**Product brief: four-wheel steerable mobile robot base**

**Who and why**
- System integrators, research labs and site-inspection teams need a base that carries their arm, sensors or boxes indoors and across paved yards.
- Their aisles are tight, so the base must move in any direction without first turning its body, and turn on the spot.

**Business**
- 60 a year.
- A premium product: reliability and on-site repair come before cost, but cost still counts.

**Performance**
- Payload 150 kg on a flat deck.
- Top speed 2.5 m/s.
- Climbs a 20% ramp fully loaded and a 40% paved slope empty, and holds itself there with the power off.
- Comes down the loaded ramp at full speed, even with a full battery.
- Survives a loaded wheel striking a kerb sideways.
- Six hours of mixed running per charge.

**Size and mass**
- At most 1,200 mm long.
- Passes an 850 mm clear doorway with the wheels at any steering angle.
- Deck at most 650 mm above the ground, so that arms reach low shelves.
- At least 160 mm of ground clearance under the body, between the wheels.
- Mass 165 kg without payload.

**Environment**
- Outdoors in rain and dust, IP53.
- -10 to +40 °C.

**Must fit**
- Payload plates with M6 screws in two rows 150 mm apart.
- 48 V nominal, to suit the customers' chargers and accessories.
- Our docking station: two contacts at the nose, centred 378 and 398 mm above the floor.

**Open**
- Layout, materials, processes and suppliers.

## Design

**Weight on two wheels**

I budget 177 kg for the base, which is already over the brief, and add 150 kg. That is 327 × 9.81 = 3,208 N, or about 800 N a wheel. On uneven ground a stiff base stands on two diagonal wheels, so the design load is 1,600 N. For the kerb I put another 1,600 N sideways at the ground.

Springs would share the load better. With 30 mm of travel the deck would still be under 650 mm. But they would put a sliding guide, with its play, into a steering leg that carries over 400 Nm. I keep the frame rigid, let the solid tyres give a little, and leave the less even grip open: if it fails on the ramps, springs must follow.

The doorway limits the track. A tyre 235 mm across and 142 wide sweeps about 126 mm from its steering axis, so a 598 mm track would only just pass 850 mm. I take 480. The wheels then sweep 732 mm at worst and lie within the body's 650 mm width when straight. The price is sideways stability. The wheelbase is 736, so turning on the spot needs atan(736/480) = 57° at each wheel, and sideways travel needs 90°. The steering gets ±160°.

**A motor that fits inside the wheel**

The loaded 20% ramp takes 3,208 × 0.196 = 629 N, or 18.5 Nm a wheel. A direct-drive hub is tempting. My 97 mm stator gives 5.7 Nm from 28 mm of iron, so 18.5 Nm needs 91 mm of it. Only 82 mm remains between the brake and the outer bearing, so I add one planetary stage. A sun of 26 teeth, three fixed-axis planets of 43 and a ring of 112 give 4.31:1. At 96% that is 23.5 Nm rated, and 55 at peak.

The fixed axle carries brake, stator and planets. The ring gear turns the aluminium rim. With both loads on one wheel, the outer 6202 bearing sees 1,600 × 58/118.5 + 1,600 × 117.5/118.5 = 2.4 kN, against about 3.7 kN static. The spring-applied brake sits on the motor side of the gears, so its 16 Nm becomes 69 Nm at the wheel.

**Turning the fork, with cables through the middle**

Each wheel hangs on a one-sided fork of 10 mm S355, bent at the knee and stiffened by two welded gussets. At 10 mm thick and 16 deep, they would leave the knee at 340 of its 355 MPa when a wheel strikes a kerb, so they are 8 thick and 24 deep, for nearly the same weight. At the knee they grow toward the tyre, and only further down away from it, where the belly leaves them room. A motor on the steering axis would be simplest, but the wheel's five leads need that place. So the motor stands beside the axis, and a 20-tooth pinion drives an 80-tooth gear on a shaft with a 16 mm bore. With the 26:1 gearhead this is 104:1. At 80%, 0.32 Nm becomes 26 Nm, at about 170°/s. Scrubbing a loaded tyre at rest takes an estimated 17 Nm, and 40 on two diagonal wheels. That is above the rating but under the 55 Nm peak; the motor's heat there must be worked out, or a larger one fitted.

The kerb sets the shaft: 1,600 N × 291 mm = 466 Nm at the lower bearing, and 191 MPa in a 30 mm section with that bore. Tempered 420 stainless yields above 500, but the notch at the sharp bearing step is still to be worked out. Two 32006 taper bearings, back to back, spread the load over about 32 mm, so the lower one takes some 16 kN of its 40-odd static. A spacer ground to the gap measured in each housing sets their preload.

**Steel floor, plastic skin**

An 8 mm S355 floor plate takes all four steering housings. Folded 3 mm walls stand on it and carry the deck. I estimate about 220 MPa in the plate at the kerb and 240 in the fork's knee (525 Nm on 2.2 cm³), still to be tested. An aluminium plate of equal stiffness would be 11.5 mm thick and half the weight. Its stress would fall to about 106 MPa, but welded 6061 holds little more than that beside the seams. I stay with steel and pay in mass.

The skin leans inward both above and below a band round its middle. Thermoforming it in one piece would trap it on the mould, and two halves would add a long joint to seal. At 60 a year I mould it rotationally in PA6. Warm and damp, it grows up to 0.6%, which is 2.4 mm at the corner fixings. So it rests loose on the frame, located by spacers in slots that point to its middle, and a lip seal bridges the 5.5 mm gap to the floor plate.

The deck is routed from aluminium plate and pocketed from below. A strip of full thickness, at least 40 mm wide, is left for each of the two rows of M6 holes.

Sheet parts are lasered and bent, which needs no tooling of their own. The corners make 240 sets a year, so steering housings, hub covers and rims are turned, and each hub cover's spigot and bearing seat are cut in one chucking. The camera hood, cable covers and lead guards carry little load and are printed in ASA.

**Battery below, braking heat outside**

The 48 V, 30 Ah lithium iron phosphate pack weighs 17 kg and hangs in a steel belly between the wheels. The belly's front end slopes because the fork gussets sweep 117 mm from the steering axis, and a square end would have its corner 102 mm from it.

A full battery cannot absorb braking energy. The loaded ramp at 2.5 m/s returns 629 × 2.5 = 1.57 kW before losses. Two 800 W resistors burn it, each in a sealed duct that a fan feeds with outside air, so the hot air stays away from the electronics.

The drives, fuses, contactors and computer are bought, and sit on one aluminium tray over the battery. Each wheel's leads leave their drive in a free loop that takes the steering's twist. They drop through the hollow shaft, run under the fork behind a guard and part at a sealed plug on the leg. The copper docking strips charge through a diode, so they are dead to the touch.

**Building and repairing it**

The frame is welded and coated first. Then come the steering housings, gears, cases and motors, the ducts, and the forks with their finished hubs. The loaded tray goes in, then the shell and the deck. The belly follows: it rolls in on a trolley jack with its battery, through the 501 mm between the tyres, and is bolted up. The battery's plug goes on through a deck hatch, and the duct fans and baffles go in last.

A wheel comes off with its cable cover, four axle screws and one plug. The steering motor lifts out with its pinion. Baffles and duct fans come out from below.

**Check against the brief**

The model that follows doesn't have the lighter frame, faster wheel motors or battery heater named below; the buyer's answers on the mass and the sideways speed hold up its release.

- Any direction, turn on the spot: met, with ±160° of steering.
- Payload 150 kg: met for the steering shaft (1,600 N × 3 mm = 5 Nm) and hub bearings (2.4 of 3.7 kN) with the load centred; deck, frame, fork and axle to be tested.
- Speed: lengthwise 21.3 rad/s × 117.5 mm = 2.5 m/s, with no reserve for tyre squash and wear, so the motor must turn faster. Sideways missed, at 0.5 m/s; the buyer must be asked, and for more it needs safety sensors that spot kerbs beside it.
- Ramps: met on rated torque with four wheels carrying. The loaded 20% takes 18.5 Nm and the empty 40% takes 18.9, of 23.5; the rest covers rolling resistance. Two diagonal wheels need twice that, from peak torque; for how long is to be worked out. Above about 25% loaded, it lives on peak torque. Grip is to be tested.
- Holding: met by the brakes, at 69 Nm a wheel against 38 on a diagonal; grip again to be tested.
- Loaded descent with a full battery: not shown. It is 1.57 kW against 1.6 kW, but at +40 °C and 5 W/K the resistors reach 197 °C, and at 200 the robot stops. Losses to be worked out; duct cooling to be tested, with stronger fans if it falls short.
- Kerb: shaft at 191 MPa, its notch and the true blow behind my 1,600 N to be worked out; steering housing with its screws, steering gears, fork, floor plate and axle to be tested.
- Six hours: to be tested. It docks at 20%, so 1,440 Wh allows 192 W on average. Computer, lidar, router and safety controller take 74 W of it. Brakes held open at full voltage would take 48 more and leave only 70 W for driving, fans, lights and losses, so the drives hold them at half voltage, with 12 W. That leaves 106.
- Length: met, 1,047 mm over the docking contacts.
- Doorway: met, 732 mm at the worst steering angle.
- Deck height: met, 559 mm over the hatch pulls.
- Clearance: met, 189 mm under the skid plate; right beside the wheels, the fork legs reach down to 70 mm.
- Mass: missed. I estimate 177 kg before cables, against 165. Will the buyer take that? If not, the frame's 36 kg of steel must become bolted aluminium of half the weight, at a higher price; whether cables and bolts stay within the 6 kg then left is still to be weighed.
- IP53 and temperature: to be tested. Below 0 °C the cells mustn't be charged, so the battery needs a heater, which isn't in the model yet.
- M6 rows, 48 V and dock contacts: met, with rows at ±75 mm and contacts at 377.5 and 397.5 mm.
- Cost: not costed.
- Reliability: wear of gears and twisting leads to be tested.

The weak spots are mine: the mass, the rigid frame, steering above its rating on a diagonal, and the narrow track. With 150 kg centred 200 mm above the deck, I estimate that it tips sideways at about 25°. The safety controller therefore reads the wheels' speeds and steering angles on the drives' CAN bus. It stops the base if they fail or contradict each other, and above 0.5 m/s sideways at any wheel, loaded or empty: a kerb on the 20% ramp then lifts the loaded base at most 13 of the 16 mm that tip it. In curves it stops the base when speed times turning rate passes 1.2 m/s². That is half of the 9.81 × tan(25° − 11.3°) = 2.4 m/s² that tip it across that ramp, and at full speed it allows a radius of 5.2 m.

design.py (build123d, millimetres) builds the pieces and their assembly, and ends with product, the parts list, where each made piece names the folder of its shop programs. Its other words: bodies: what moves as one, the first standing still; joins: how the copies of a body hold; joints: a tree, each at 0 in the pose drawn; couples: gears, screws, belts and cables; rolls: how it runs on the floor; cables: drawn only; order: each copy with the way it comes from, and how far; show: about six seconds of the product at work; along: threaded on before the wire is fixed; carries: the load of its use; yearly: how many are made in a year; spec: the ratings, loads, sizes and flows of such a product; drives: what moves each axis; tools: tool points with their payload. Part 1 of 5:

FILE: design.py
"""A mobile base with four driven and steered wheels. The nose points to -y; the robot's left is +x."""

import math
from functools import cache
from typing import NamedTuple

from build123d import *


UP, DOWN, FORE, AFT, LEFT, RIGHT = (0, 0, 1), (0, 0, -1), (0, -1, 0), (0, 1, 0), (1, 0, 0), (-1, 0, 0)
ON_FACE = (Align.CENTER, Align.CENTER, Align.MIN)
UNDER_FACE = (Align.CENTER, Align.CENTER, Align.MAX)
PITCH = {3: 0.5, 4: 0.7, 5: 0.8, 6: 1, 8: 1.25}  # ISO 262, coarse
CLEAR = {3: 3.4, 4: 4.5, 5: 5.5, 6: 6.6}  # ISO 273, medium
SEAT, SOFT_SEAT, JOURNAL = 0.015, 0.028, 0.008  # interference of a ball bearing in steel (N7), in aluminium (P7) and on its shaft (k5)
TIGHT = 0.04  # and of other pressed rings
CORE = {3: 2.5, 4: 3.3, 5: 4.2, 6: 5, 8: 6.8}


class Bore(NamedTuple):
    """A hole from a face: "drill", "ream" or "tap". A blind one is drilled on past its depth; sink is a countersink's diameter."""
    at: tuple
    along: tuple
    d: float
    depth: float
    kind: str = "drill"
    blind: bool = False
    sink: float = 0

    @property
    def drill(self):
        return CORE[self.d] if self.kind == "tap" else round(self.d - (0.25 if self.d > 13 else 0.2), 2) if self.kind == "ream" else self.d

    @property
    def drilled(self):
        return self.depth + (2.5 * PITCH[self.d] if self.kind == "tap" else 1 if self.kind == "ream" else 0)


def circle(diameter, count, start=0):
    return [(diameter / 2 * math.cos(a), diameter / 2 * math.sin(a)) for a in (math.radians(start + 360 * k / count) for k in range(count))]


def both(points):
    """The points and their mirror images across x = 0, in order round an outline."""
    return [*points, *((-x, *rest) for x, *rest in reversed(points) if x)]


def four(x, y):
    return [(x, y), (-x, y), (-x, -y), (x, -y)]


# ---------------------------------------------------------------- axes
TRACK, WHEELBASE, FRONT_AXLE, WHEEL_D = 480, 736, -381, 235
AXLE_Z = WHEEL_D / 2
SCRUB = 3  # the tyre's middle lies outboard of the steering axis
STEER_RANGE = 160
CORNERS = {"front left": (1, FRONT_AXLE), "front right": (-1, FRONT_AXLE), "rear left": (1, FRONT_AXLE + WHEELBASE),
           "rear right": (-1, FRONT_AXLE + WHEELBASE)}
STEER = [Pos(side * TRACK / 2, y) * Rot(0, 0, 0 if side > 0 else 180) for side, y in CORNERS.values()]  # x outboard
HUB_IN_FORK = Pos(SCRUB, 0, AXLE_Z) * Rot(0, 90, 0)  # z outboard, x down
HUB = [corner * HUB_IN_FORK for corner in STEER]


def at(place, x=0, y=0, z=0):
    """Where a point of a local frame lies."""
    return tuple(round(v, 9) for v in (place * Pos(x, y, z)).position)


def way(place, x=0, y=0, z=1):
    """Where a direction of a local frame points."""
    return tuple(round(v, 11) + 0 for v in (place * Pos(x, y, z)).position - place.position)


# ---------------------------------------------------------------- shell
HALF_L, HALF_W, NOSE_X, CORNER_Y = 520, 325, 125, 420
SKIRT_Z, BAND_LOW, BAND_HIGH, TOP_Z = 295, 335, 420, 530
TOP_X, TOP_Y, SKIRT_X, CHIN_ANGLE = 290, 340, 310, 30
WAIST_X, WAIST_FLAT, WAIST_END = 315, 125, 225
NOTCH_FLAT, NOTCH_END, NOTCH_DEPTH = 75, 125, 10
SHELL_WALL, SHELL_COVE = 6, 2.5  # the wall is also the radius of its edges
SHELL_GROWTH = 0.006  # warm and damp, the shell grows so much more than the metal that it meets
SLOPE_ANGLE = math.degrees(math.atan2(TOP_Z - BAND_HIGH, HALF_L - TOP_Y))
FACET_ANGLE = math.degrees(math.atan2(HALF_L - CORNER_Y, HALF_W - NOSE_X))
ENDS = [Rot(0, 0, 0), Rot(0, 0, 180)]
SLOPES = [end * Pos(0, -HALF_L, BAND_HIGH) * Rot(SLOPE_ANGLE, 0, 0) for end in ENDS]  # y up the slope, z outward
CHINS = [end * Pos(0, -HALF_L, BAND_LOW) * Rot(180 - CHIN_ANGLE, 0, 0) for end in ENDS]  # y toward the nose, z outward
FRONT, REAR = SLOPES
NOSE = Pos(0, -HALF_L, 378) * Rot(90, 0, 0)  # middle of the charging block
LIGHT_L, LIGHT_H, LIGHT_R, LIGHT_DEPTH, LIGHT_Z, LIGHT_ALONG, LIGHT_LEAD = 162, 8, 2.2, 3, 407, 94, -70
LIGHTS = [end * Pos(side * NOSE_X, -HALF_L, LIGHT_Z) * Rot(0, 0, side * FACET_ANGLE) * Pos(side * LIGHT_ALONG, 0) * Rot(90, 0, 90 - 90 * side)
          for end in ENDS for side in (1, -1)]
TOP_OPENING, OPENING_R = (480, 580), 12
BOTTOM_OPENING = both([(255, -451), (307.5, -425), (307.5, 425), (255, 451)])

PANEL_T, PANEL_R, PANEL_GAP = 2, 3, 0.8
PANEL = both([(119, 15), (263, 197), (128, 197), (75, 176)])
# One screw clamps each panel. The others have a shoulder, on which they slide in slots that point to it as the shell grows
PANEL_ANCHOR, SHOULDER, SHOULDER_THREAD = (0, 163), (5, PANEL_T + 0.1), 5
REAR_SLOTS = both([(110, 30), (225, 179)])
FRONT_SLOTS = [*REAR_SLOTS, *both([(112, 138)])]
FRONT_WINDOWS = [both([(98, 40), (98, 151)]),
                 *([(side * x, y) for x, y in ((126, 58), (206, 164), (206, 180), (126, 180))] for side in (1, -1))]
REAR_WINDOW = both([(120, 45), (198, 148), (198, 165), (130, 165), (100, 151)])
WINDOW_R = 6
# Low-force foam lies on a step round each window, inside the slots, squeezed by 33% at the screws and 24% where a panel bows most
WINDOW_STEP, WINDOW_STEP_DEPTH, WINDOW_TAPE_T = 7, 2, 3
GROOVE_W, GROOVE_DEPTH, TAPE_T = 6, 1.4, 2  # foam tape under the hood and the charging block, squeezed by 30%
WASHER_T, WASHER_SEATED = 1, 0.8  # rubber washers under the panel fittings, squeezed by 20%
FRONT_FACE, REAR_FACE = (slope * Pos(0, 0, WASHER_SEATED) for slope in SLOPES)
STOP_AT = (166, 144)
PANEL_HOLE, BUTTON_HOLE, ANTENNA_HOLE = 22.3, 16.2, 6.5  # IEC 60947-5-1 for 22 and 16 mm; SMA bulkhead
ISOLATOR_AT, KEY_AT, OUTLET_AT = (0, 100), (106, 66), (-104, 66)
SOCKETS = both([(80, 108), (138, 108)])
BUTTONS = [(-69 + 23 * k, 60) for k in range(7)]
ANTENNAS = both([(105, 142), (50, 142), (0, 142)])
ANTENNA_L, ANTENNA_RISE = 112, 18
KEY_FLATS = 20  # two flats on the key switch's barrel, in a hole of that shape, take its torque
ISOLATOR_PLATE, ISOLATOR_T = (42, 42, 4), 5
ISOLATOR_BODY, ISOLATOR_SCREWS = (44, 44, 40), four(16, 16)  # four screws clamp the panel between the isolator's plate and body
ISOLATOR_BACK = -WASHER_SEATED - PANEL_T
ISOLATOR_DEPTH = ISOLATOR_BODY[2] - ISOLATOR_BACK

FAN_SIZE, FAN_T, FAN_PITCH, FAN_BORE, GUARD_T = 60, 15, 50, 56, 6  # 60 mm fan, holes on a 50 mm square
FILTER = (58, 4)
FAN_AT = both([(99, -40)])
FANS = [chin * Pos(x, y) for chin in CHINS for x, y in FAN_AT]
FAN_SCREWS = four(FAN_PITCH / 2, FAN_PITCH / 2)

# ---------------------------------------------------------------- camera, docking contacts and lidar
HOOD_Y, HOOD_TOP, HOOD_BACK, HOOD_WALL = -460, 511, 158, 4
HOOD_CREASE, HOOD_LEAN = 473, 11  # under the crease its face leans back to the panel
HOOD_FRONT = both([(116, 440), (116, HOOD_CREASE), (78, HOOD_TOP)])
HOOD_SCREWS = both([(84, 90), (78, 132)])
HOOD_CABLE, HOOD_PORT, CAMERA_LEAD_D = (0, 134), (22, 10), 4  # the camera's USB-A plug, 16 x 8, passes the port
HOOD_GROOVE, HOOD_GROOVE_Y, HOOD_GROOVE_W = (122, 37, 5), 133.5, 4
HOOD_ROOM, HOOD_ROOM_W = [(-422, 472), (-422, 498.5), (-405, 498.5), (-378.5, 472)], 110  # for the plug and the screws
CAMERA = Pos(0, HOOD_Y + 1, 489.5) * Rot(90, 0, 0)  # z forward
CAMERA_W, CAMERA_H, CAMERA_D, CAMERA_TAPER, CAMERA_BASE, LENS_D = 175, 30, 33, 10, 120, 19
CAMERA_SCREWS = both([(30, 1)])

BLOCK_W, BLOCK_H, BLOCK_T, BLOCK_R = 116, 76, 6, 5
BLOCK_SCREWS = four(49, 29)
STRIP_L, STRIP_H, STRIP_T, STRIP_R, STRIP_PROUD = 74, 12, 11, 2, 0.5
STRIPS = [(0, 19.5), (0, -0.5)]
STRIP_SCREWS = both([(25, 0)])
SLEEVE_D, SLEEVE_FLANGE = 6, (9, 0.5)  # each of them clamps a flanged sleeve on the copper, so the acetal's creep can't loosen it
BLOCK_BOSS, BLOCK_BOSS_Y, BLOCK_BOSS_T = (80, 42), 9.5, 9
BLOCK_SLOT, BLOCK_SLOT_Y = (30, 7, 1.5), -14
STRIP_Z = BLOCK_T + STRIP_PROUD - STRIP_T
POST_D, POST_Z = 11, -BLOCK_BOSS_T - 1  # each strip's own copper stands out behind the block, and the lug is screwed to it
LUG_T, LUG_BARREL, WAVE_T = 1, (9.5, 5.6, 10), 0.5  # the barrel's place, diameter and length; DIN 137 washer

HANGER_W, HANGER_Y, HANGER_Z = 125, (-508, -452), 279
HANGER_GAP, HANGER_PAD_Y = 3, (-441, -404)  # the hanger is screwed under the floor plate and stands clear of the grown shell
HANGER_SCREWS = both([(48, y) for y in (HANGER_PAD_Y[0] + 7, HANGER_PAD_Y[1] - 7)])
HANGER_SLIT, HANGER_SLIT_Z = 54, 305
LIDAR_W, LIDAR_H, LIDAR_D, LIDAR_Y, LIDAR_BROW = 110, 50, 108, -512, 9
LIDAR_WINDOW, LIDAR_WINDOW_Z, LIDAR_BULGE = (99, 30), 251, 5
LIDAR_SCREWS = both([(36, -498), (36, -466)])
LIDAR_PLUG = (LIDAR_W / 2, -470, 262)
LIDAR_PLUG_L = 32

# ---------------------------------------------------------------- deck
DECK_X, DECK_Y, DECK_Z, DECK_BAND = 275, 325, 557, 8
DECK_SIDE_ANGLE, DECK_END_ANGLE, DECK_SKIN = 60, 30, 8
DECK_SCREWS = [*four(258, 308), (0, 308), (0, -308), (258, 0), (-258, 0)]
DECK_SEAT_Z = 541
DECK_FOOT = TOP_Z + 1  # the deck stands on spacers, clear of the shell's uneven wall
DECK_GROOVE, DECK_GROOVE_DEPTH, DECK_TAPE_T = (538, 638, 6), 2.5, 5  # foam squeezed by 30%
DECK_POCKETS = [both([(50, -280), (50, 280)]), [(92, -250), (156, -250), (92, -10)], [(-92, -250), (-92, -10), (-156, -250)]]
DECK_POCKET_R = 10
HATCH = [(250, -245), (250, 280), (92, 280), (92, 60), (170, -245)]
HATCH_T, HATCH_R, HATCH_GAP, HATCH_LEDGE = 4, 24, 0.5, 18
GASKET_T, GASKET_STEP, GASKET_INSET = 3, 2, 12.5  # foam on a step inside the screws, squeezed by 33%
HATCH_SEAT_Z = DECK_Z - HATCH_T
HATCH_SCREWS = [(238, -233), (242, 18), (238, 268), (104, 268), (100, 62), (178, -234)]
PULL_AT, PULL_FLANGE, PULL_CUP, PULL_DEPTH = (170, 50), (37, 92), (30, 84), 16
PAYLOAD_HOLES = both([(75, 250), (75, 98), (75, -51), (64, 138), (64, -253), (160, -273)])
SPACER_D = 11
# The spacers locate the shell in slots that point to its middle, and the deck's foam presses it on the frame. Four wide washers keep it there
# when the deck is off. They lie as high as the deck's foot, 1 over the nominal wall, so the shell is clamped nowhere
SPACER_SLOT_L, SPACER_SLOT_W, CORNER_SLOT_W = 16, 11.2, 12
SHELL_SCREWS, SHELL_WASHER = four(254, 164), (6.4, 18, 1.6)  # ISO 7093 M6
SHELL_SCREW_ROOM = (21, 5.5)  # under the deck: diameter, depth
FRAME_NUTS = [*DECK_SCREWS, *SHELL_SCREWS]
DECK_SINKS = [Bore((x, y, DECK_Z), DOWN, 11, DECK_Z - DECK_SEAT_Z) for x, y in DECK_SCREWS]
DECK_BORES = [
    *(Bore((x, y, DECK_SEAT_Z), DOWN, CLEAR[6], DECK_SEAT_Z - DECK_FOOT) for x, y in DECK_SCREWS),
    *(Bore((x, y, DECK_Z), DOWN, 6, 14, "tap", True) for x, y in PAYLOAD_HOLES),
    *(Bore((side * x, y, HATCH_SEAT_Z), DOWN, 4, 10, "tap", True) for x, y in HATCH_SCREWS for side in (1, -1)),
]

# ---------------------------------------------------------------- chassis
FLOOR_Z, FLOOR_T, SHEET_T, BEND_R = 298, 8, 3, 3
FLOOR_TOP, FRAME_TOP = FLOOR_Z + FLOOR_T, TOP_Z - SHELL_WALL
FLOOR_GAP = 5.5  # all round, from the floor plate to the shell's opening; from 4.3 in frost to 8.6 with the shell fully grown
FLOOR_X, BULKHEAD_Y, FLANGE_X, FLANGE_Y = BOTTOM_OPENING[1][0] - FLOOR_GAP, 290, 240, 318
TAB_L, TAB_H, TAB_PLAY, TAB_SLOT = 40, 5, 0.2, 5.8
WALL_TABS, BULKHEAD_TABS, RIB_TAB, RIB_X = (-220, 0, 220), (-60, 60), 370, 115
WALL_SECTION = [(FLOOR_X, FLOOR_TOP - TAB_H), (FLOOR_X, 452), (279, FRAME_TOP), (FLANGE_X, FRAME_TOP)]
WALL_OUTLINE = both([(418, FLOOR_TOP), (418, 345), (FLANGE_Y, 452), (FLANGE_Y, TOP_Z)])
WALL_WINDOWS, WALL_WINDOW = [(y, 385) for y in (-180, 0, 180)], (130, 80)
BULKHEAD_SECTION = [(BULKHEAD_Y, FLOOR_TOP - TAB_H), (BULKHEAD_Y, FRAME_TOP), (FLANGE_Y, FRAME_TOP)]
BULKHEAD_OUTLINE = both([(299, FLOOR_TOP), (299, 451), (278.6, 515), (FLANGE_X - 4, 515), (FLANGE_X - 4, TOP_Z)])
BULKHEAD_WINDOW, SIDE_WINDOW, WINDOW_Z, SIDE_WINDOW_X = (200, 104, 15), (110, 104, 15), 448, 185
RIB = [(BULKHEAD_Y + SHEET_T, FLOOR_TOP), (436, FLOOR_TOP), (436, 320), (308, 410), (BULKHEAD_Y + SHEET_T, 410)]
CLINCH_HOLE = 8.75  # M6 self-clinching nut
FLOOR_WINDOWS = [(-238, 200, 60), (146, 340, 60)]  # over the belly: y, width, length
INLET_HOLE, LIDAR_LEAD, LIDAR_LEAD_D, LIDAR_CABLE_D = 24, (-131, -400), 10, 4
LIDAR_DATA, LIDAR_DATA_D = (0, -380), 20  # an RJ45 plug passes
# The lip seal on the floor plate's edge, as the shell bends it down when it is lowered; free, it stands out 12
LIP = [(0, 0), (1.5, 0), (1.5, 5), (FLOOR_GAP - 0.7, -2.5), (FLOOR_GAP + 0.25, -2.5), (FLOOR_GAP + 0.25, -0.5), (2, FLOOR_T), (0, FLOOR_T)]

# ---------------------------------------------------------------- belly and battery
CLEARANCE, BELLY_X, BELLY_T, SKID_T = 189, 210, 2, 10
BELLY_Z = CLEARANCE + SKID_T
BELLY_SEAL, BELLY_GAP = (12, 5), 3.5  # foam squeezed by 30%, down to the spacers
BELLY_TOP = FLOOR_Z - BELLY_GAP
BELLY_SECTION = [(-283, BELLY_TOP), (-283, 272), (-241, BELLY_Z), (147, BELLY_Z), (200, 272), (200, BELLY_TOP)]
BELLY_FLANGE = 26
BELLY_SIDE_SECTION = [(BELLY_X - BELLY_T, BELLY_Z), (BELLY_X - BELLY_T, BELLY_TOP), (BELLY_X + BELLY_FLANGE, BELLY_TOP)]
BELLY_SCREWS = [(BELLY_X + 16, y) for y in (-245, -85, 75, 170)]
SKID_Y = (-237, 143)
SKID_SCREWS = both([(187, -205), (187, 110)])
BELLY_FACE = Pos(0, (BELLY_SECTION[1][0] + BELLY_SECTION[2][0]) / 2, (BELLY_SECTION[1][1] + BELLY_Z) / 2) * Rot(
    90 + math.degrees(math.atan2(BELLY_SECTION[2][0] - BELLY_SECTION[1][0], BELLY_SECTION[1][1] - BELLY_Z)), 0, 0)  # z outward
GROMMETS, GROMMET = both([(110, -5), (185, -5)]), (27, 15)
INLET_AT, INLET = (-152, 240), (44, 66, 36)
INLET_SCREWS = [(INLET_AT[0], INLET_AT[1] + s * 24) for s in (1, -1)]
BATTERY, BATTERY_Y, MAT_T = (330, 270, 165), -47, 3
BATTERY_Z = BELLY_Z + BELLY_T + MAT_T
BATTERY_TOP = BATTERY_Z + BATTERY[2]
BATTERY_GAP = 8  # all round the battery, to the floor plate and the straps
# A keyed, touch-safe socket under the right hatch stands through the tray, on which it butts if the battery is turned round
BATTERY_SOCKET_AT, BATTERY_SOCKET, BATTERY_PLUG_H, PLUG_NOSE, POLE_PITCH = (-128, 76), (48, 22, 28), 34, (42, 16, 16), 22
LATCH, LATCH_W = [(0, 20), (2.2, 20), (2.2, -10), (0.6, -10), (-0.6, -7.5), (-0.6, -7), (0.2, -7), (0.2, 14), (0, 14)], 12
BATTERY_PLUG_Z = BATTERY_TOP + BATTERY_SOCKET[2]
BATTERY_STOP, BATTERY_STOP_L, BATTERY_PLAY = [(24, 0), (0, 0), (0, 24), (7, 38)], 120, 1  # four flared angles in the pan
BATTERY_STOPS = [Pos(0, BATTERY_Y, BELLY_Z + BELLY_T) * Rot(0, 0, 90 * k) * Pos(BATTERY[k % 2] / 2 + BATTERY_PLAY, 0) for k in range(4)]
STRAP_W, STRAP_T, STRAP_Y, STRAP_SCREW_X = 40, 2, (BATTERY_Y - 85, BATTERY_Y + 70), 193
PAD, PAD_X, PAD_SEATED = (40, 36, 6), 135, 4  # foam under the straps, squeezed by 33%
STRAP_X, STRAP_Z = BATTERY[0] / 2 + BATTERY_GAP + STRAP_T, BATTERY_TOP + PAD_SEATED
STRAP_SECTION = both([(STRAP_SCREW_X + 14, FLOOR_TOP), (STRAP_X, FLOOR_TOP), (STRAP_X, STRAP_Z)])

# ---------------------------------------------------------------- tray and electrics
PILLAR_H, TRAY_T, TRAY = 80, 4, (472, 564)
TRAY_Z = FLOOR_TOP + PILLAR_H
TRAY_TOP = TRAY_Z + TRAY_T
PILLARS = [*four(125, 270), (215, 0), (-215, 0)]
SOCKET_WINDOW = (BATTERY_SOCKET[0] + 2 * BATTERY_GAP + 3, BATTERY_SOCKET[1] + 2 * BATTERY_GAP + 3, 6)
TRAY_BUSH_D = 18
DRIVE, DRIVE_X, WHEEL_DRIVE_Y, STEER_DRIVE_Y, PLUG_H = (70, 88, 26), 198, 218, 102, 10
DRIVE_PLUGS = {"power": (-22, 0), "motor": (22, 0), "bus": (0, 28), "signal": (0, -28)}
DRIVES = [Pos(side * DRIVE_X, math.copysign(along, y), TRAY_TOP) * Rot(0, 0, 0 if side > 0 else 180) for along in (WHEEL_DRIVE_Y, STEER_DRIVE_Y)
          for side, y in CORNERS.values()]
EAR, EAR_T = 8, 3
# Boxes that stand on two ears: place; width, length between the ears and height; sockets on top; fins.
SOCKET = (11, 11, 6)
BOXES = {
    "Computer": (Pos(-42, 175, TRAY_TOP) * Rot(0, 0, 90), (130, 170, 58),
                 (*((-54, y) for y in (-70, -54, -30, -10, 10, 30)), *((54, y) for y in (-70, 20, 50, -50, -25))), 10),
    "Router": (Pos(106, 165, TRAY_TOP), (84, 110, 42), (*((x, -42) for x in (-28, 0, 26)), *((16 * k, 42) for k in range(-2, 3))), 0),
    "Inertial unit": (Pos(0, -76, TRAY_TOP) * Rot(0, 0, 90), (36, 40, 22), ((0, 0),), 0),
}
COMPUTER_PORTS = ["power", "router", "inertial unit", "camera", "lidar", "battery", "bus", "socket 1", "socket 2", "socket 3", "socket 4"]
ROUTER_PORTS = ["power", "computer", "safety", *(f"antenna {k}" for k in range(1, len(ANTENNAS) + 1))]
# Each finned braking resistor stands on ceramic spacers in a sealed duct on the floor plate. A fan draws 40 m3/h of outside air up through the
# plate at the front, and it leaves through the plate at the back: 5 W/K, so that 650 W bring the resistor to 155 C and the plate to about 55 C.
# Mats, baffles, turns and fins take about 130 Pa of the 160 that the fan gives at that flow.
DUCT_X, DUCT_W, DUCT_L, DUCT_H, DUCT_T, DUCT_FOOT = 263, 64, 450, 66, 2, 25  # its place and inside sizes; the sheet and the feet
DUCTS = [Pos(side * DUCT_X, 0, FLOOR_TOP) for side in (1, -1)]
DUCT_SEAL, DUCT_GAP = (5, 3), 2  # silicone foam squeezed by 33%, down to the standoffs
DUCT_SECTION = both([(DUCT_L / 2 + DUCT_FOOT, DUCT_GAP), (DUCT_L / 2, DUCT_GAP), (DUCT_L / 2, DUCT_H)])
DUCT_SIDE = both([(DUCT_L / 2 + DUCT_FOOT, DUCT_GAP), (DUCT_L / 2 + DUCT_FOOT, 10), (DUCT_L / 2 + DUCT_T, DUCT_H + DUCT_T)])
DUCT_SCREWS, DUCT_STANDOFF_D = four(20, DUCT_L / 2 + 17), 7.1
DUCT_FAN_Y, DUCT_FAN_T, DUCT_GUARD_T = -176, 25, 1.6
DUCT_FAN_SCREWS = [(x, DUCT_FAN_Y + y) for x, y in FAN_SCREWS]
AIR_IN_Y, AIR_OUT_Y, AIR_R = -170, 175, 4  # the middles of the baffles; the corners of the openings over them
AIR_OPENINGS = [((DUCT_X, AIR_IN_Y), (FAN_SIZE + 2, 74)), ((DUCT_X + 2, AIR_OUT_Y + 7), (50, 66))]  # place, size; a brush or a hose goes in
# Under each opening a baffle is shut toward the tyres and the ground, and open only outboard, along the wheels' planes. A washable mat on two
# studs fills that mouth. Two screws from below free baffle and mat; under the inlet, their two posts then free the fan on its plate.
BAFFLE_X, BAFFLE_L, BAFFLE_H, BAFFLE_GAP = (-23, 38), 120, 25, 0.5  # inside: from its back to its mouth, length, height; the gap at its corners
BAFFLE_POSTS, BAFFLE_MAT_X, BAFFLE_MAT_T, MAT_STUD = [(20, 49), (20, -49)], 33, 8, (3, 20)
MAT_STUDS = [(BAFFLE_MAT_X, 40), (BAFFLE_MAT_X, -40)]
FAN_PLATE, FAN_PLATE_T = (2 * BAFFLE_X[1], BAFFLE_L + 2 * DUCT_T), 4
FAN_PLATE_ROOM = (FAN_PLATE[0] + 6, FAN_PLATE[1] + 6, 3)  # cut out of the belly's flange, between two of its screws
FAN_PLUG_Y, FAN_PLUG_X, FAN_PLUG_W, FAN_PLUG_FOOT = -139, (-12, 6, 16), 9, 5  # it rides on the plate, on a lead with 100 of slack
BAFFLES = [Pos(side * DUCT_X, y, z) * Rot(0, 0, 90 - 90 * side) for side in (1, -1)
           for y, z in ((AIR_IN_Y, FLOOR_Z - FAN_PLATE_T), (AIR_OUT_Y, FLOOR_Z))]  # x outboard
FAN_PLATES = [Pos(side * DUCT_X, 0, FLOOR_Z - FAN_PLATE_T / 2) * Rot(0, 90 - 90 * side, 0) for side in (1, -1)]  # the right one is turned over
FAN_PLATE_BORES = [Bore((x, y, FAN_PLATE_T / 2), DOWN, 4, FAN_PLATE_T, "tap") for x, y in DUCT_FAN_SCREWS]
DUCT_GROMMET_Y, DUCT_GROMMET_D = -157, 20
DUCT_LEADS = {"power": (0, 3, 6), "switch": (5, -4, 2), "fan": (-5, -4, 2.5)}  # place in the grommet, diameter
RESISTOR, RESISTOR_Y, RESISTOR_Z, RESISTOR_CORE, RESISTOR_SCREWS = (56, 280, 50), 10, 8, 24, four(8, 110)
RESISTORS = [duct * Pos(0, RESISTOR_Y) for duct in DUCTS]
RAIL_L, RAIL_W, RAIL_H, RAIL_SCREWS = 408, 35, 7.5, both([(110, 0)])  # EN 60715 top-hat rail
RAIL_FOOT = [(RAIL_W / 2 + 0.05, RAIL_H), (RAIL_W / 2 + 0.05, RAIL_H - 1.05), (RAIL_W / 2 - 0.6, RAIL_H - 1.05), (RAIL_W / 2 + 0.5, 3)]
MODULE_L, MODULE_H, MODULE_POLE = 88, 58, 32
MODULES = {"Charge fuse": (18, [-189]), "Control fuse": (18, [-170]), "Main fuse": (36, [-142]), "Contactor": (44, [-101, -56]),
           "Converter 24 V": (40, [-13]), "Outlet protector": (12, [14]), "Converter 12 V": (32, [37]), "Safety controller": (68, [88]),
           "Charge relay": (18, [132]), "Dock diode": (18, [151]), "Precharge relay": (18, [170]),
           "Charge diode": (18, [189])}  # width, places on the rail
MODULE_TOP = TRAY_TOP + RAIL_H + MODULE_H
END_CLAMP_W, END_CLAMP_L, END_CLAMP_H = 5.2, 44, 35  # one against each end of the row
END_CLAMPS = both([(max(places[-1] + width / 2 for width, places in MODULES.values()) + END_CLAMP_W / 2, 0)])
BOARD_T, STANDOFF_L = 1.6, 12
BOARD_Z = TRAY_Z + STANDOFF_L
POWER_BOARD, POWER_BOARD_AT = (250, 90), (0, -150)
LIGHT_BOARD, LIGHT_BOARD_AT = (96, 56), (-82, -230)
BOARD_HOLE, POWER_BOARD_HOLES, LIGHT_BOARD_HOLES = 3.2, [*four(120, 40), (0, 40), (0, -40)], four(43, 23)
POWER_PADS = {"plus": (-16, 22), "minus": (16, 22), "resistor 1": (50, -9), "resistor 2": (50, -31),
              **{f"{name} {drive}": (side * 115, math.copysign(along, y)) for drive, along in (("wheel", 10), ("steering", 28))
                 for name, (side, y) in CORNERS.items()}}
POWER_FUSES = {name: (x + 21 if name.startswith("resistor") else x - math.copysign(21, x), y)
               for name, (x, y) in POWER_PADS.items() if name not in ("plus", "minus")}
FUSE_PEG, TERMINAL_H = 2.4, 8  # a peg under the middle of each fuse holder; the height of the mains' terminals
LIGHT_PADS = {"supply": (32, 21), "bus": (18, 21), "rear fans": (-18, 21), "rear lights": (-31, 21), "front fans": (-18, -21),
              "front lights": (-31, -21)}
STANDOFFS = [(cx + x, cy + y) for (cx, cy), holes in ((POWER_BOARD_AT, POWER_BOARD_HOLES), (LIGHT_BOARD_AT, LIGHT_BOARD_HOLES)) for x, y in holes]
EAR_SCREWS = [at(place, 0, s * (size[1] + EAR) / 2)[:2] for place, size, *_ in (*((d, DRIVE) for d in DRIVES), *BOXES.values()) for s in (1, -1)]
TRAY_BORES = [*(Bore((x, y, TRAY_TOP), DOWN, 4, TRAY_T, "tap") for x, y in (*EAR_SCREWS, *RAIL_SCREWS)),
              *(Bore((x, y, TRAY_TOP), DOWN, 4.2, TRAY_T) for x, y in STANDOFFS)]

# ---------------------------------------------------------------- steering; outlines of turned pieces are (diameter, z, chamfer)
STEER_MODULE, STEER_TEETH, PINION_TEETH, GEARHEAD, BACKLASH = 1.25, 80, 20, 26, 0.06
PINION_X = -STEER_MODULE * (STEER_TEETH + PINION_TEETH) / 2
FORK_TOP, FORK_T, FORK_W, FORK_BEND_R, FORK_PILOT = 270, 10, 96, 12, 25
TAPER_BEARING, TAPER_Z = (30, 55, 17), (291, 313)  # ISO 355 32006
# A ground spacer between the cones sets the bearings, so the locknut is torqued home: 60 Nm clamp cones, spacer and gear with 10 kN
SPACER_Z = (TAPER_Z[0] + TAPER_BEARING[2], TAPER_Z[1])
# It is drawn between nominal bearings. Real ones (ISO 492 normal: T +0.2/0, B 0/-0.12), the cups' press and the shoulder's tolerance leave a gap
# of 5.0 to 5.8, so the gap is measured in each housing, and a longer blank is ground to that gap less the preload
SPACER_BLANK, SPACER_PRELOAD = 5.9, 0.02
SPACER_OUTSIDE, SPACER_INSIDE = ([(d, z, 0.3) for z in SPACER_Z] for d in (37, TAPER_BEARING[0] + 0.1))
STEER_SEAL, STEER_SEAL_Z = (45, 62, 7), 281  # ISO 6194; its ground land runs on 2 past each face
HOUSING_D, HOUSING_Z, HOUSING_SPIGOT, HOUSING_TOP = 100, 277, 72, TAPER_Z[1] + TAPER_BEARING[2]
HOUSING_GROOVE = (98, 284, 286)  # root diameter, from, to
HOUSING_OUTSIDE = [(HOUSING_D, HOUSING_Z, 0.5), (HOUSING_D, FLOOR_Z, 0.5), (HOUSING_SPIGOT, FLOOR_Z), (HOUSING_SPIGOT, HOUSING_TOP, 1)]
CUP_SEAT = TAPER_BEARING[1] - TIGHT
HOUSING_INSIDE = [(68, HOUSING_Z, 0.5), (68, 280), (STEER_SEAL[1] - TIGHT, 280, 0.8), (STEER_SEAL[1] - TIGHT, STEER_SEAL_Z + STEER_SEAL[2]),
                  (CUP_SEAT, STEER_SEAL_Z + STEER_SEAL[2], 0.5), (CUP_SEAT, SPACER_Z[0]),
                  (49, SPACER_Z[0]), (49, TAPER_Z[1]), (CUP_SEAT, TAPER_Z[1]), (CUP_SEAT, HOUSING_TOP, 0.5)]
HOUSING_SCREWS, HOUSING_DOWELS, HOUSING_SEAT_Z, DOWEL = circle(84, 4, 45), circle(86, 2, 90), 285, (5, 12)
# Of each pair of dowels the second is a diamond pin, which takes up 0.1 in the distance of their holes: head, land, waist
DIAMOND = (DOWEL[0] - 0.04, 1, 3.6)
DIAMOND_SEAT, DIAMOND_TIGHT = 3, 0.01  # its p6 shank is pressed into the floor plate up to the head, which the blind hole over it keeps in
HOUSING_SINKS = [Bore((x, y, HOUSING_Z), UP, 11, HOUSING_SEAT_Z - HOUSING_Z) for x, y in HOUSING_SCREWS]
HOUSING_BORES = [*(Bore((x, y, HOUSING_SEAT_Z), UP, CLEAR[6], FLOOR_Z - HOUSING_SEAT_Z) for x, y in HOUSING_SCREWS),
                 *(Bore((x, y, FLOOR_Z), DOWN, DOWEL[0], 7, "ream", True) for x, y in HOUSING_DOWELS)]
GEAR_Z, GEAR_TOP, NUT_H, NECK_D, NECK_TOP, SHAFT_TOP, SHAFT_BORE, ENCODER_BORE = (333, 346), 358, 7, 66, 279, 392, 16, 25
SHAFT_THREAD = (TAPER_BEARING[0], 1.5, GEAR_TOP - 1, 368)  # M30 x 1.5 for a DIN 981 KM6 locknut
TAB_WASHER, TAB_W, TAB_REACH = (49, 38, 1.25), 5, 12.5  # DIN 5406 MB6: over the tabs, ring, thickness; the inner tab
TAB_SLOT_SIZE, TAB_SLOT_Z, TAB_SLOT_DEPTH = (19, 6), 363, 3  # in the shaft, opposite the key
SHAFT_OUTSIDE = [(FORK_PILOT - 0.04, FORK_TOP - 4, 0.5), (FORK_PILOT - 0.04, FORK_TOP), (NECK_D, FORK_TOP, 0.5), (NECK_D, NECK_TOP, 0.5),
                 (STEER_SEAL[0], NECK_TOP), (STEER_SEAL[0], TAPER_Z[0], 1),
                 (TAPER_BEARING[0], TAPER_Z[0]), (TAPER_BEARING[0], SHAFT_THREAD[3], 1), (ENCODER_BORE - 0.04, SHAFT_THREAD[3]),
                 (ENCODER_BORE - 0.04, SHAFT_TOP, 0.5)]
SHAFT_INSIDE = [(SHAFT_BORE, FORK_TOP - 4, 1), (SHAFT_BORE, SHAFT_TOP, 1)]
# Eight screws of class 10.9, at 8.5 kN each, keep the fork's joint shut up to 640 Nm; the leads run between them
SHAFT_SCREWS, SHAFT_DOWEL = [point for start in (30, 70, 110, 150) for point in circle(54, 2, start)], (27, 0)
SHAFT_BORES = [*(Bore((x, y, FORK_TOP), UP, 6, NECK_TOP - FORK_TOP, "tap") for x, y in SHAFT_SCREWS),
               Bore((*SHAFT_DOWEL, FORK_TOP), UP, DOWEL[0], NECK_TOP - FORK_TOP, "ream")]
# DIN 6885 A 8 x 7 x 25, tight in its seat (P9): 62 MPa on the hub's flank at the peak of 55 Nm, without the nut's friction
KEY, KEY_Z, KEY_SEAT, KEY_HUB, KEY_TIGHT = (8, 7, 25), (HOUSING_TOP + GEAR_TOP) / 2, 4, 3.3, 0.03
GEAR_HUB_D, GEAR_HOLES, GEAR_HOLE_D = 46, circle(68, 6, 30), 16
STOP_R = 38  # the heads of two screws, in the gear and in the roof of its case, meet at 165 degrees each way
GEAR_TIP, PINION_TIP = STEER_MODULE * (STEER_TEETH + 2), STEER_MODULE * (PINION_TEETH + 2)
GEAR_OUTSIDE = [(GEAR_HUB_D, HOUSING_TOP, 0.3), (GEAR_HUB_D, GEAR_Z[0]), (GEAR_TIP, GEAR_Z[0], 0.3), (GEAR_TIP, GEAR_Z[1], 0.3),
                (GEAR_HUB_D, GEAR_Z[1]), (GEAR_HUB_D, GEAR_TOP, 0.3)]
GEAR_INSIDE = [(TAPER_BEARING[0] + 0.02, HOUSING_TOP, 0.5), (TAPER_BEARING[0] + 0.02, GEAR_TOP, 0.5)]
MOTOR_SHAFT, MOTOR_KEY, PINION_Z = 12, (4, 7.8), (GEAR_Z[0] - 1, GEAR_Z[1] + 1)  # DIN 6885 4 x 4
PINION_KEYWAY = MOTOR_KEY[0] + 0.08  # the free fit of DIN 6885 (D10, at its top) for the motor's h9 key
PINION_OUTSIDE = [(PINION_TIP, PINION_Z[0], 0.3), (PINION_TIP, PINION_Z[1], 0.3)]
PINION_INSIDE = [(MOTOR_SHAFT + 0.02, PINION_Z[0], 0.3), (MOTOR_SHAFT + 0.02, PINION_Z[1], 0.3)]
CASE = [(57, -57), (57, 57), (-62, 57), (-95, 36), (-95, -36), (-62, -57)]
CASE_R, CASE_ROOF, CASE_TOP, CASE_GEAR_D, CASE_PINION_D, CASE_SHAFT_D, MOTOR_PILOT = 36, 354, 362, 106, 54, 34, 30
TOWER_D, TOWER_BORE, TOWER_ROOF, TOWER_TOP = 62, 53, 369, 375  # over the locknut; it carries the encoder
CASE_SCREWS, CASE_DOWELS = [(44, 40), (44, -40), (-54, 38), (-54, -38)], [(-38, 48), (-38, -48)]
MOTOR_FLANGE = (60, 6)  # square, holes on a 70 mm circle; the pinion passes through the pilot, so the motor lifts out alone
MOTOR_SCREWS = [(PINION_X + x, y) for x, y in circle(70, 4, 45)]
ENCODER_SCREWS, ENCODER_D, ENCODER_H, ENCODER_RING_D, SET_SCREW_Z = circle(48, 2, 90), 58, 11, 33, SHAFT_TOP - 3
GEARHEAD_SIZE, MOTOR_SIZE, MOTOR_CAP = (52, 46), (60, 36), (46, 8)  # diameter, length
MOTOR_TOP = CASE_TOP + GEARHEAD_SIZE[1] + MOTOR_SIZE[1] + MOTOR_CAP[1]
CASE_BORES = [*(Bore((x, y, FLOOR_TOP), UP, 5, 13, "tap", True) for x, y in CASE_SCREWS),
              *(Bore((x, y, FLOOR_TOP), UP, DOWEL[0], 7, "ream", True) for x, y in CASE_DOWELS),
              Bore((STOP_R, 0, CASE_TOP), DOWN, 6, CASE_TOP - CASE_ROOF, "tap"),
              *(Bore((x, y, CASE_TOP), DOWN, 4, CASE_TOP - CASE_ROOF, "tap", math.hypot(x, y) > CASE_GEAR_D / 2) for x, y in MOTOR_SCREWS),
              *(Bore((x, y, TOWER_TOP), DOWN, 3, TOWER_TOP - TOWER_ROOF, "tap") for x, y in ENCODER_SCREWS)]
INDEX_PIN, INDEX_PIN_Z = (-42, 38), 283  # a pointer by which the steering's zero is checked
# Each hub has five loose leads: a bundle in the bores, side by side under the fork. Rubber bushes grip them and shut the bores
LEAD_D, BUNDLE = 3.2, sorted(circle(6.8, 5), key=lambda point: point[1])
BUSH_L, BUSH_SQUEEZE, BUSH_CORE, SHAFT_BUSH_Z = 12, 0.17, 10, FORK_TOP + 2
FLOOR_BORES = [
    *(Bore(at(c, x, y, FLOOR_TOP), DOWN, 6, FLOOR_T, "tap") for c in STEER for x, y in HOUSING_SCREWS),
    *(Bore(at(c, x, y, FLOOR_TOP), DOWN, CLEAR[5], FLOOR_T) for c in STEER for x, y in CASE_SCREWS),
    *(Bore(at(c, x, y, FLOOR_TOP), DOWN, d, FLOOR_T, "ream")
      for c in STEER for pair in (HOUSING_DOWELS, CASE_DOWELS) for (x, y), d in zip(pair, (DOWEL[0], DIAMOND_SEAT))),
    *(Bore((x, y, FLOOR_TOP), DOWN, 6, FLOOR_T, "tap") for x, y in (*both(BELLY_SCREWS), *PILLARS, *both([(STRAP_SCREW_X, y) for y in STRAP_Y]))),
    *(Bore((x, y, FLOOR_TOP), DOWN, CLEAR[4], FLOOR_T) for x, y in (*INLET_SCREWS, *HANGER_SCREWS)),
    *(Bore(at(duct, x, y), DOWN, CLEAR[4], FLOOR_T) for duct in DUCTS for x, y in DUCT_SCREWS),
    *(Bore((*at(baffle, x, y)[:2], FLOOR_TOP), DOWN, 4, FLOOR_T, "tap") for baffle in BAFFLES for x, y in BAFFLE_POSTS),
    *(Bore(at(resistor, x, y), DOWN, CLEAR[4], FLOOR_T) for resistor in RESISTORS for x, y in RESISTOR_SCREWS),
]

# ---------------------------------------------------------------- fork
FORK_TIP, FORK_TIP_R, LEG_X, KNEE = 46, 30, -89, 27
FORK_SECTION = [(FORK_TIP, FORK_TOP), (LEG_X + KNEE, FORK_TOP), (LEG_X, FORK_TOP - KNEE), (LEG_X, AXLE_Z - FORK_W / 2)]
FORK_SLOT = (-50, 19, 21)  # for the leads and their socket, through the upper bend: from x, to so far down the knee, width
GUSSET_T, GUSSET_R, GUSSET_KNEE_R = 8, 5, 16
GUSSET = [(5, FORK_TOP), (-71, FORK_TOP), (-103, 225), (-103, 133), (-79, 133), (-79, 221), (-54, 246), (5, 246)]
GUSSET_BORES = [Bore((x, GUSSET_T / 2, 263), FORE, 4, GUSSET_T) for x in (-12, -58)]
COVER_W, COVER_X, COVER_WALL, COVER_CHANNEL, COVER_FOOT, COVER_BLEND = 36, -107, 2.5, 16.5, 6, 5
COVER = [(LEG_X, 80), (LEG_X, FORK_TOP - KNEE), (LEG_X + KNEE - 1, FORK_TOP - 1), (-78, FORK_TOP - 1), (COVER_X, 240), (COVER_X, 80)]
COVER_SCREWS, COVER_SINK = both([(13.5, 163), (13.5, 214)]), 7.6
CHANNEL_X = (LEG_X + COVER_X + COVER_WALL) / 2

COUPLER_D, COUPLER_Z, COUPLER_RIB = 14.8, (150, 176, 204), (4, 11)  # the hub's plug and socket, between two ribs (length, gap)
FORK_UNDER = FORK_TOP - FORK_T
LEAD_GUARD = [(5, FORK_UNDER), (-52, FORK_UNDER), (-60, 255.2), (-60, 254), (5, 254)]  # hidden between the gussets
LEAD_GUARD_W, LEAD_GUARD_ROOM, LEAD_GUARD_SCREWS = 39, 4.4, [(-40, 14), (-40, -14)]
# Rubber strip covers the three edges that the leads bend round; guard and cover keep them over 2 from the slot's sides
EDGING_W, EDGING_T, EDGING_LEG = 16, 1, 5
SLOT_END = Vector(FORK_SECTION[1]) + Vector(-1, -1).normalized() * FORK_SLOT[1]  # on the knee's outer face
AXLE_SCREWS, AXLE_DOWEL = circle(68, 4, 45), (32, 0)
FORK_BORES = [
    Bore((0, 0, FORK_TOP), DOWN, FORK_PILOT, FORK_T, "ream", sink=FORK_PILOT + 1),
    *(Bore((x, y, FORK_TOP), DOWN, CLEAR[6], FORK_T) for x, y in SHAFT_SCREWS),
    Bore((*SHAFT_DOWEL, FORK_TOP), DOWN, DOWEL[0], FORK_T, "ream"),
    *(Bore((x, y, FORK_TOP), DOWN, 4, FORK_T, "tap") for x, y in LEAD_GUARD_SCREWS),
    *(Bore((INDEX_PIN[0], s * INDEX_PIN[1], FORK_TOP), DOWN, 6, FORK_T, "tap") for s in (1, -1)),
    Bore((LEG_X + FORK_T, 0, AXLE_Z), RIGHT, FORK_PILOT, FORK_T, "ream", sink=FORK_PILOT + 1),
    *(Bore((LEG_X, y, AXLE_Z - x), LEFT, CLEAR[6], FORK_T) for x, y in AXLE_SCREWS),
    Bore((LEG_X, 0, AXLE_Z - AXLE_DOWEL[0]), LEFT, DOWEL[0], FORK_T, "ream"),
    *(Bore((LEG_X, y, z), LEFT, 4, FORK_T, "tap") for y, z in COVER_SCREWS),
]

# ---------------------------------------------------------------- wheel; z runs outboard from the tyre's middle
TYRE_W, RIM_D, RIM_Z, DISC_D, DISC_T = 142, 142, 69, 160, 3
LUGS, LUG_H, CROWN, TREAD_HALF, LUG_DRAFT = 14, 7, 11, 62, 12
LUG = [(-17, -14), (0, -17), (TREAD_HALF, 3), (TREAD_HALF, 15.5), (-17, -8)]  # its crest, counter-clockwise: along the axle, round the tyre
TYRE_TURN, TYRE_SEAM = -11, (1, 0.6)  # the mould's seam round the middle: width, height
RIM_SCREWS = circle(132, 6)
DISC_SCREWS = [point for start in (-30, 0, 30) for point in circle(82, 3, start)]
# Inside the hub
HUB_MODULE, SUN_TEETH, PLANET_TEETH, RING_TEETH = 1, 26, 43, 112
PLANETS = circle(HUB_MODULE * (SUN_TEETH + PLANET_TEETH), 3)
# Sealed bearings: bore, outside, width, inner ring. The wheel's two have C3 play; their seats stay tight up to 70 C, and are bonded as well.
WHEEL_BEARING, END_BEARING = (25, 47, 12, 32), (15, 35, 11, 21.4)  # 6005, 6202
ROTOR_BEARING, PLANET_BEARING = (20, 32, 7, 23.8), (8, 22, 7, 12.5)  # 6804, 608
WHEEL_BEARING_Z, END_BEARING_Z, ROTOR_BEARING_Z, PLANET_BEARING_Z = -64, 55, 3, 32
HUB_SEAL, HUB_SEAL_Z, GREASE_SEAL = (30, 42, 7), -72.5, (35, 45, 5)  # ISO 6194
AXLE_FLANGE_D, AXLE_FLANGE_T, AXLE_FACE = 80, 8, LEG_X + FORK_T - SCRUB
STATOR_SEAT, STATOR_Z, STATOR_D, STACK_Z, WINDING_Z, STATOR_SLOTS, STATOR_CORE = 24, (-27, -4), 97, (-20, 8), (-26, 14), 18, 58
SUN_PASS, HEX_AF, CARRIER_Z, CARRIER_D = 17, 15.5, (43.5, 51.5), 86
AXLE_HEX, CARRIER_HEX = HEX_AF - 0.06, HEX_AF + 0.02  # across the flats, each within 0.04: finish-milled in one set-up; broached
AXLE_BORE, AXLE_BORE_END, AXLE_SLOT = 14, -10, (8, 16, -18)  # the slot lies on the neutral axis: width, length and middle
CIRCLIP, ROTOR_CIRCLIP, CIRCLIP_GROOVE = (22.9, 30.5, 1.2), (19, 25.2, 1.2), 1.3  # DIN 471 24 and 20 x 1.2: root, outside, thickness
BORE_CIRCLIP, BORE_GROOVE = (49.5, 40.7, 1.75), 1.85  # DIN 472 47 x 1.75: root, inside, thickness
END_JOURNAL, CARRIER_TOP = END_BEARING[0] - 0.01, END_BEARING_Z - 0.7  # the end bearing slides (g6) and a spring washer takes up the play
ROTOR_JOURNAL = ROTOR_BEARING[0] - 0.01  # the rotor's bearings slide on (g6), between a shoulder and a circlip
STATOR_JOURNAL, ROTOR_SEAT, PLANET_SEAT = STATOR_SEAT - 0.02, ROTOR_BEARING[1] - SEAT, PLANET_BEARING[1] - SEAT
ROTOR_SEAT_Z = ROTOR_BEARING_Z + 2 * ROTOR_BEARING[2]
JOURNAL_END = ROTOR_SEAT_Z + 3
# The brake's springs squeeze its floating disc between the armature and a counter plate on three posts: 560 N that stay inside the brake.
BRAKE_Z, BRAKE_D, BRAKE_AIR = WHEEL_BEARING_Z + WHEEL_BEARING[2], 96, 0.1
BRAKE_COIL_Z, ARMATURE_Z, COUNTER_PLATE_Z, BRAKE_POSTS, BRAKE_POST_D = (-47, -36), (-36, -33), (-30, STATOR_Z[0]), circle(54, 3), 9
BRAKE_DISC, BRAKE_DISC_D = (ARMATURE_Z[1] + BRAKE_AIR, COUNTER_PLATE_Z[0] - BRAKE_AIR), (68, 104)
AXLE_OUTSIDE = [
    (FORK_PILOT - 0.04, AXLE_FACE - 9, 0.5), (FORK_PILOT - 0.04, AXLE_FACE),
    (AXLE_FLANGE_D, AXLE_FACE, 0.5), (AXLE_FLANGE_D, AXLE_FACE + AXLE_FLANGE_T, 0.5),
    (HUB_SEAL[0], AXLE_FACE + AXLE_FLANGE_T), (HUB_SEAL[0], WHEEL_BEARING_Z, 0.8),
    (WHEEL_BEARING[0] + JOURNAL, WHEEL_BEARING_Z), (WHEEL_BEARING[0] + JOURNAL, BRAKE_Z - 0.2, 0.25),
    (STATOR_JOURNAL, BRAKE_Z - 0.2), (STATOR_JOURNAL, STATOR_Z[1] + 4, 0.2),
    (23, STATOR_Z[1] + 4), (23, ROTOR_BEARING_Z, 0.3),
    (ROTOR_JOURNAL, ROTOR_BEARING_Z), (ROTOR_JOURNAL, JOURNAL_END),
    (SUN_PASS, JOURNAL_END + 2.5), (SUN_PASS, CARRIER_TOP - 0.2, 0.5),  # a cone in place of a step, where shocks bend the axle most
    (END_JOURNAL, CARRIER_TOP - 0.2), (END_JOURNAL, END_BEARING_Z + END_BEARING[2] - 0.5, 0.5),
]
AXLE_KEY, AXLE_KEY_Z, AXLE_KEY_SEAT, AXLE_KEY_HUB = (4, 40), -27, 2.5, 1.8  # DIN 6885 A 4 x 4 x 40, for brake and stator
AXLE_GROOVES = [(clip[0], z, z + CIRCLIP_GROOVE) for clip, z in ((CIRCLIP, STATOR_Z[1]), (ROTOR_CIRCLIP, ROTOR_SEAT_Z))]
AXLE_INSIDE = [(AXLE_BORE, AXLE_FACE - 9, 3), (AXLE_BORE, AXLE_BORE_END)]
AXLE_BORES = [*(Bore((x, y, AXLE_FACE), UP, 6, AXLE_FLANGE_T, "tap") for x, y in AXLE_SCREWS),
              Bore((*AXLE_DOWEL, AXLE_FACE), UP, DOWEL[0], AXLE_FLANGE_T, "ream")]
RIM_BORE, RIM_PILOT, PILOT_L, ORING = 118, 122, 10, (118, 2)
ORING_ROOT, ORING_GROOVE = 118.8, (RIM_Z - 6.5, RIM_Z - 3.8)
MESH_Z, RING_D, RING_TIP = (29.5, 41.5), 121, HUB_MODULE * (RING_TEETH - 2)
# A wall and a seal keep the gears' grease from motor and brake. The lip runs on the bell's boss, hardened and plunge-ground, 2 short of its lead-in.
GREASE_WALL_Z, GREASE_SEAL_Z, GREASE_BOSS_D, LAND_END = MESH_Z[0] - 6, 22, 52, 28
RIM_OUTSIDE = [(RIM_D, -RIM_Z, 1), (RIM_D, RIM_Z, 1)]
RIM_INSIDE = [(RIM_PILOT, -RIM_Z, 1), (RIM_PILOT, PILOT_L + 1 - RIM_Z), (RIM_BORE, PILOT_L + 1 - RIM_Z), (RIM_BORE, GREASE_WALL_Z),
              (RING_D, GREASE_WALL_Z), (RING_D, RIM_Z - PILOT_L - 2), (RIM_PILOT, RIM_Z - PILOT_L - 1), (RIM_PILOT, RIM_Z, 1)]
RIM_BORES = [Bore((x, y, s * RIM_Z), (0, 0, -s), 5, 12, "tap", True) for x, y in RIM_SCREWS for s in (1, -1)]
BOSS_END, WHEEL_SEAT, END_SEAT = BRAKE_COIL_Z[0] - 0.5, WHEEL_BEARING[1] - SOFT_SEAT, END_BEARING[1] - SOFT_SEAT
INNER_COVER_OUTSIDE = [(106, AXLE_FACE + 1.5, 0.8), (106, -77), (120, -77, 0.8), (120, -RIM_Z - DISC_T), (DISC_D, -RIM_Z - DISC_T, 0.5),
                       (DISC_D, -RIM_Z, 0.3), (RIM_PILOT - 0.06, -RIM_Z), (RIM_PILOT - 0.06, PILOT_L - RIM_Z, 0.8),
                       (60, PILOT_L - RIM_Z), (60, BOSS_END, 0.5)]
INNER_COVER_INSIDE = [(AXLE_FLANGE_D + 3, AXLE_FACE + 1.5, 0.5), (AXLE_FLANGE_D + 3, HUB_SEAL_Z), (HUB_SEAL[1] - TIGHT, HUB_SEAL_Z, 0.8),
                      (HUB_SEAL[1] - TIGHT, HUB_SEAL_Z + HUB_SEAL[2]), (38, HUB_SEAL_Z + HUB_SEAL[2]), (38, WHEEL_BEARING_Z),
                      (WHEEL_SEAT, WHEEL_BEARING_Z), (WHEEL_SEAT, BOSS_END, 0.5)]
INNER_COVER_GROOVE = (BORE_CIRCLIP[0], BRAKE_Z, BRAKE_Z + BORE_GROOVE)
INNER_COVER_BORES = [Bore((x, y, -RIM_Z - DISC_T), UP, CLEAR[5], DISC_T) for x, y in RIM_SCREWS]
END_COVER_OUTSIDE = [(100, END_BEARING_Z, 0.5), (100, RIM_Z - PILOT_L), (RIM_PILOT - 0.06, RIM_Z - PILOT_L, 0.8), (RIM_PILOT - 0.06, RIM_Z, 0.3)]
END_COVER_INSIDE = [(END_SEAT, END_BEARING_Z, 0.5), (END_SEAT, END_BEARING_Z + END_BEARING[2]), (29, END_BEARING_Z + END_BEARING[2]),
                    (29, END_BEARING_Z + END_BEARING[2] + 0.6)]
END_COVER_BORES = [Bore((x, y, RIM_Z), DOWN, 5, 9, "tap", True) for x, y in DISC_SCREWS]
GREASE_WALL_OUTSIDE = [(GREASE_BOSS_D, GREASE_SEAL_Z - 1, 0.3), (GREASE_BOSS_D, GREASE_WALL_Z), (RING_D + TIGHT, GREASE_WALL_Z, 0.5),
                       (RING_D + TIGHT, MESH_Z[0], 0.3)]
GREASE_WALL_INSIDE = [(GREASE_SEAL[0] + 3, GREASE_SEAL_Z - 1), (GREASE_SEAL[0] + 3, GREASE_SEAL_Z), (GREASE_SEAL[1] - TIGHT, GREASE_SEAL_Z),
                      (GREASE_SEAL[1] - TIGHT, MESH_Z[0], 0.5)]
RING_OUTSIDE = [(RING_D + 2 * TIGHT, z, 0.5) for z in MESH_Z]  # knurled
RING_INSIDE = [(RING_TIP - 0.5, z) for z in MESH_Z]
BELL_D, BELL_BORE, BELL_WEB, BELL_SEAT, MAGNET_Z, MAGNETS = 112, 106, (15, 19.5), 40, (-21, 9), 20
BELL_Z, BELL_NOTCH_Z, BELL_RELIEF = BRAKE_DISC[0] - 1.1, BRAKE_DISC[1] + 1.1, 29  # the brake disc floats in the notches
SUN_SHANK, SUN_Z = 23, 21.5  # the knurled shank lies under the teeth's root, so the hob runs out freely
BELL_OUTSIDE = [(BELL_D, BELL_Z, 0.3), (BELL_D, BELL_WEB[1], 1), (GREASE_SEAL[0], BELL_WEB[1]), (GREASE_SEAL[0], LAND_END),
                (GREASE_SEAL[0] - 1.5, MESH_Z[0])]
BELL_INSIDE = [(BELL_BORE, BELL_Z, 0.5), (BELL_BORE, MAGNET_Z[1]), (103, MAGNET_Z[1]), (103, BELL_WEB[0]), (BELL_SEAT, BELL_WEB[0], 0.4),
               (BELL_SEAT, ROTOR_SEAT_Z + 0.1), (BELL_RELIEF, ROTOR_SEAT_Z + 0.1), (BELL_RELIEF, SUN_Z), (SUN_SHANK, SUN_Z),
               (SUN_SHANK, MESH_Z[0], 0.3)]
BELL_LUG, BELL_HOLES, BELL_HOLE_D, BELL_SCREWS = 10, circle(78, 6, 30), 16, circle(50, 3)
ROTOR_HUB_Z, ROTOR_FLANGE_Z, ROTOR_FLANGE_D, POLE_RING_D = ROTOR_BEARING_Z - 1, 9, 60, 48
ROTOR_HUB_OUTSIDE = [(BELL_SEAT - 0.05, ROTOR_HUB_Z, 0.5), (BELL_SEAT - 0.05, ROTOR_FLANGE_Z), (ROTOR_FLANGE_D, ROTOR_FLANGE_Z, 0.3),
                     (ROTOR_FLANGE_D, BELL_WEB[0], 0.3), (BELL_SEAT - 0.03, BELL_WEB[0]), (BELL_SEAT - 0.03, ROTOR_SEAT_Z, 0.3)]
ROTOR_HUB_INSIDE = [(BELL_RELIEF, ROTOR_HUB_Z), (BELL_RELIEF, ROTOR_BEARING_Z), (ROTOR_SEAT, ROTOR_BEARING_Z), (ROTOR_SEAT, ROTOR_SEAT_Z, 0.5)]
SUN_TIP, PLANET_TIP = HUB_MODULE * (SUN_TEETH + 2), HUB_MODULE * (PLANET_TEETH + 2)
SUN_OUTSIDE = [(SUN_SHANK + 2 * TIGHT, SUN_Z, 0.5), (SUN_SHANK + 2 * TIGHT, MESH_Z[0]), (SUN_TIP, MESH_Z[0], 0.3), (SUN_TIP, MESH_Z[1], 0.3)]
# Its bore guides the bell along the axle, within 0.25, before the magnets reach the stator and their gap of 0.6.
SUN_INSIDE = [(SUN_PASS + 0.5, SUN_Z, 1), (SUN_PASS + 0.5, MESH_Z[1], 0.3)]
PLANET_SEAT_Z = PLANET_BEARING_Z + PLANET_BEARING[2]
PLANET_OUTSIDE = [(PLANET_TIP, MESH_Z[0] + 1, 0.3), (PLANET_TIP, MESH_Z[1] - 1, 0.3)]
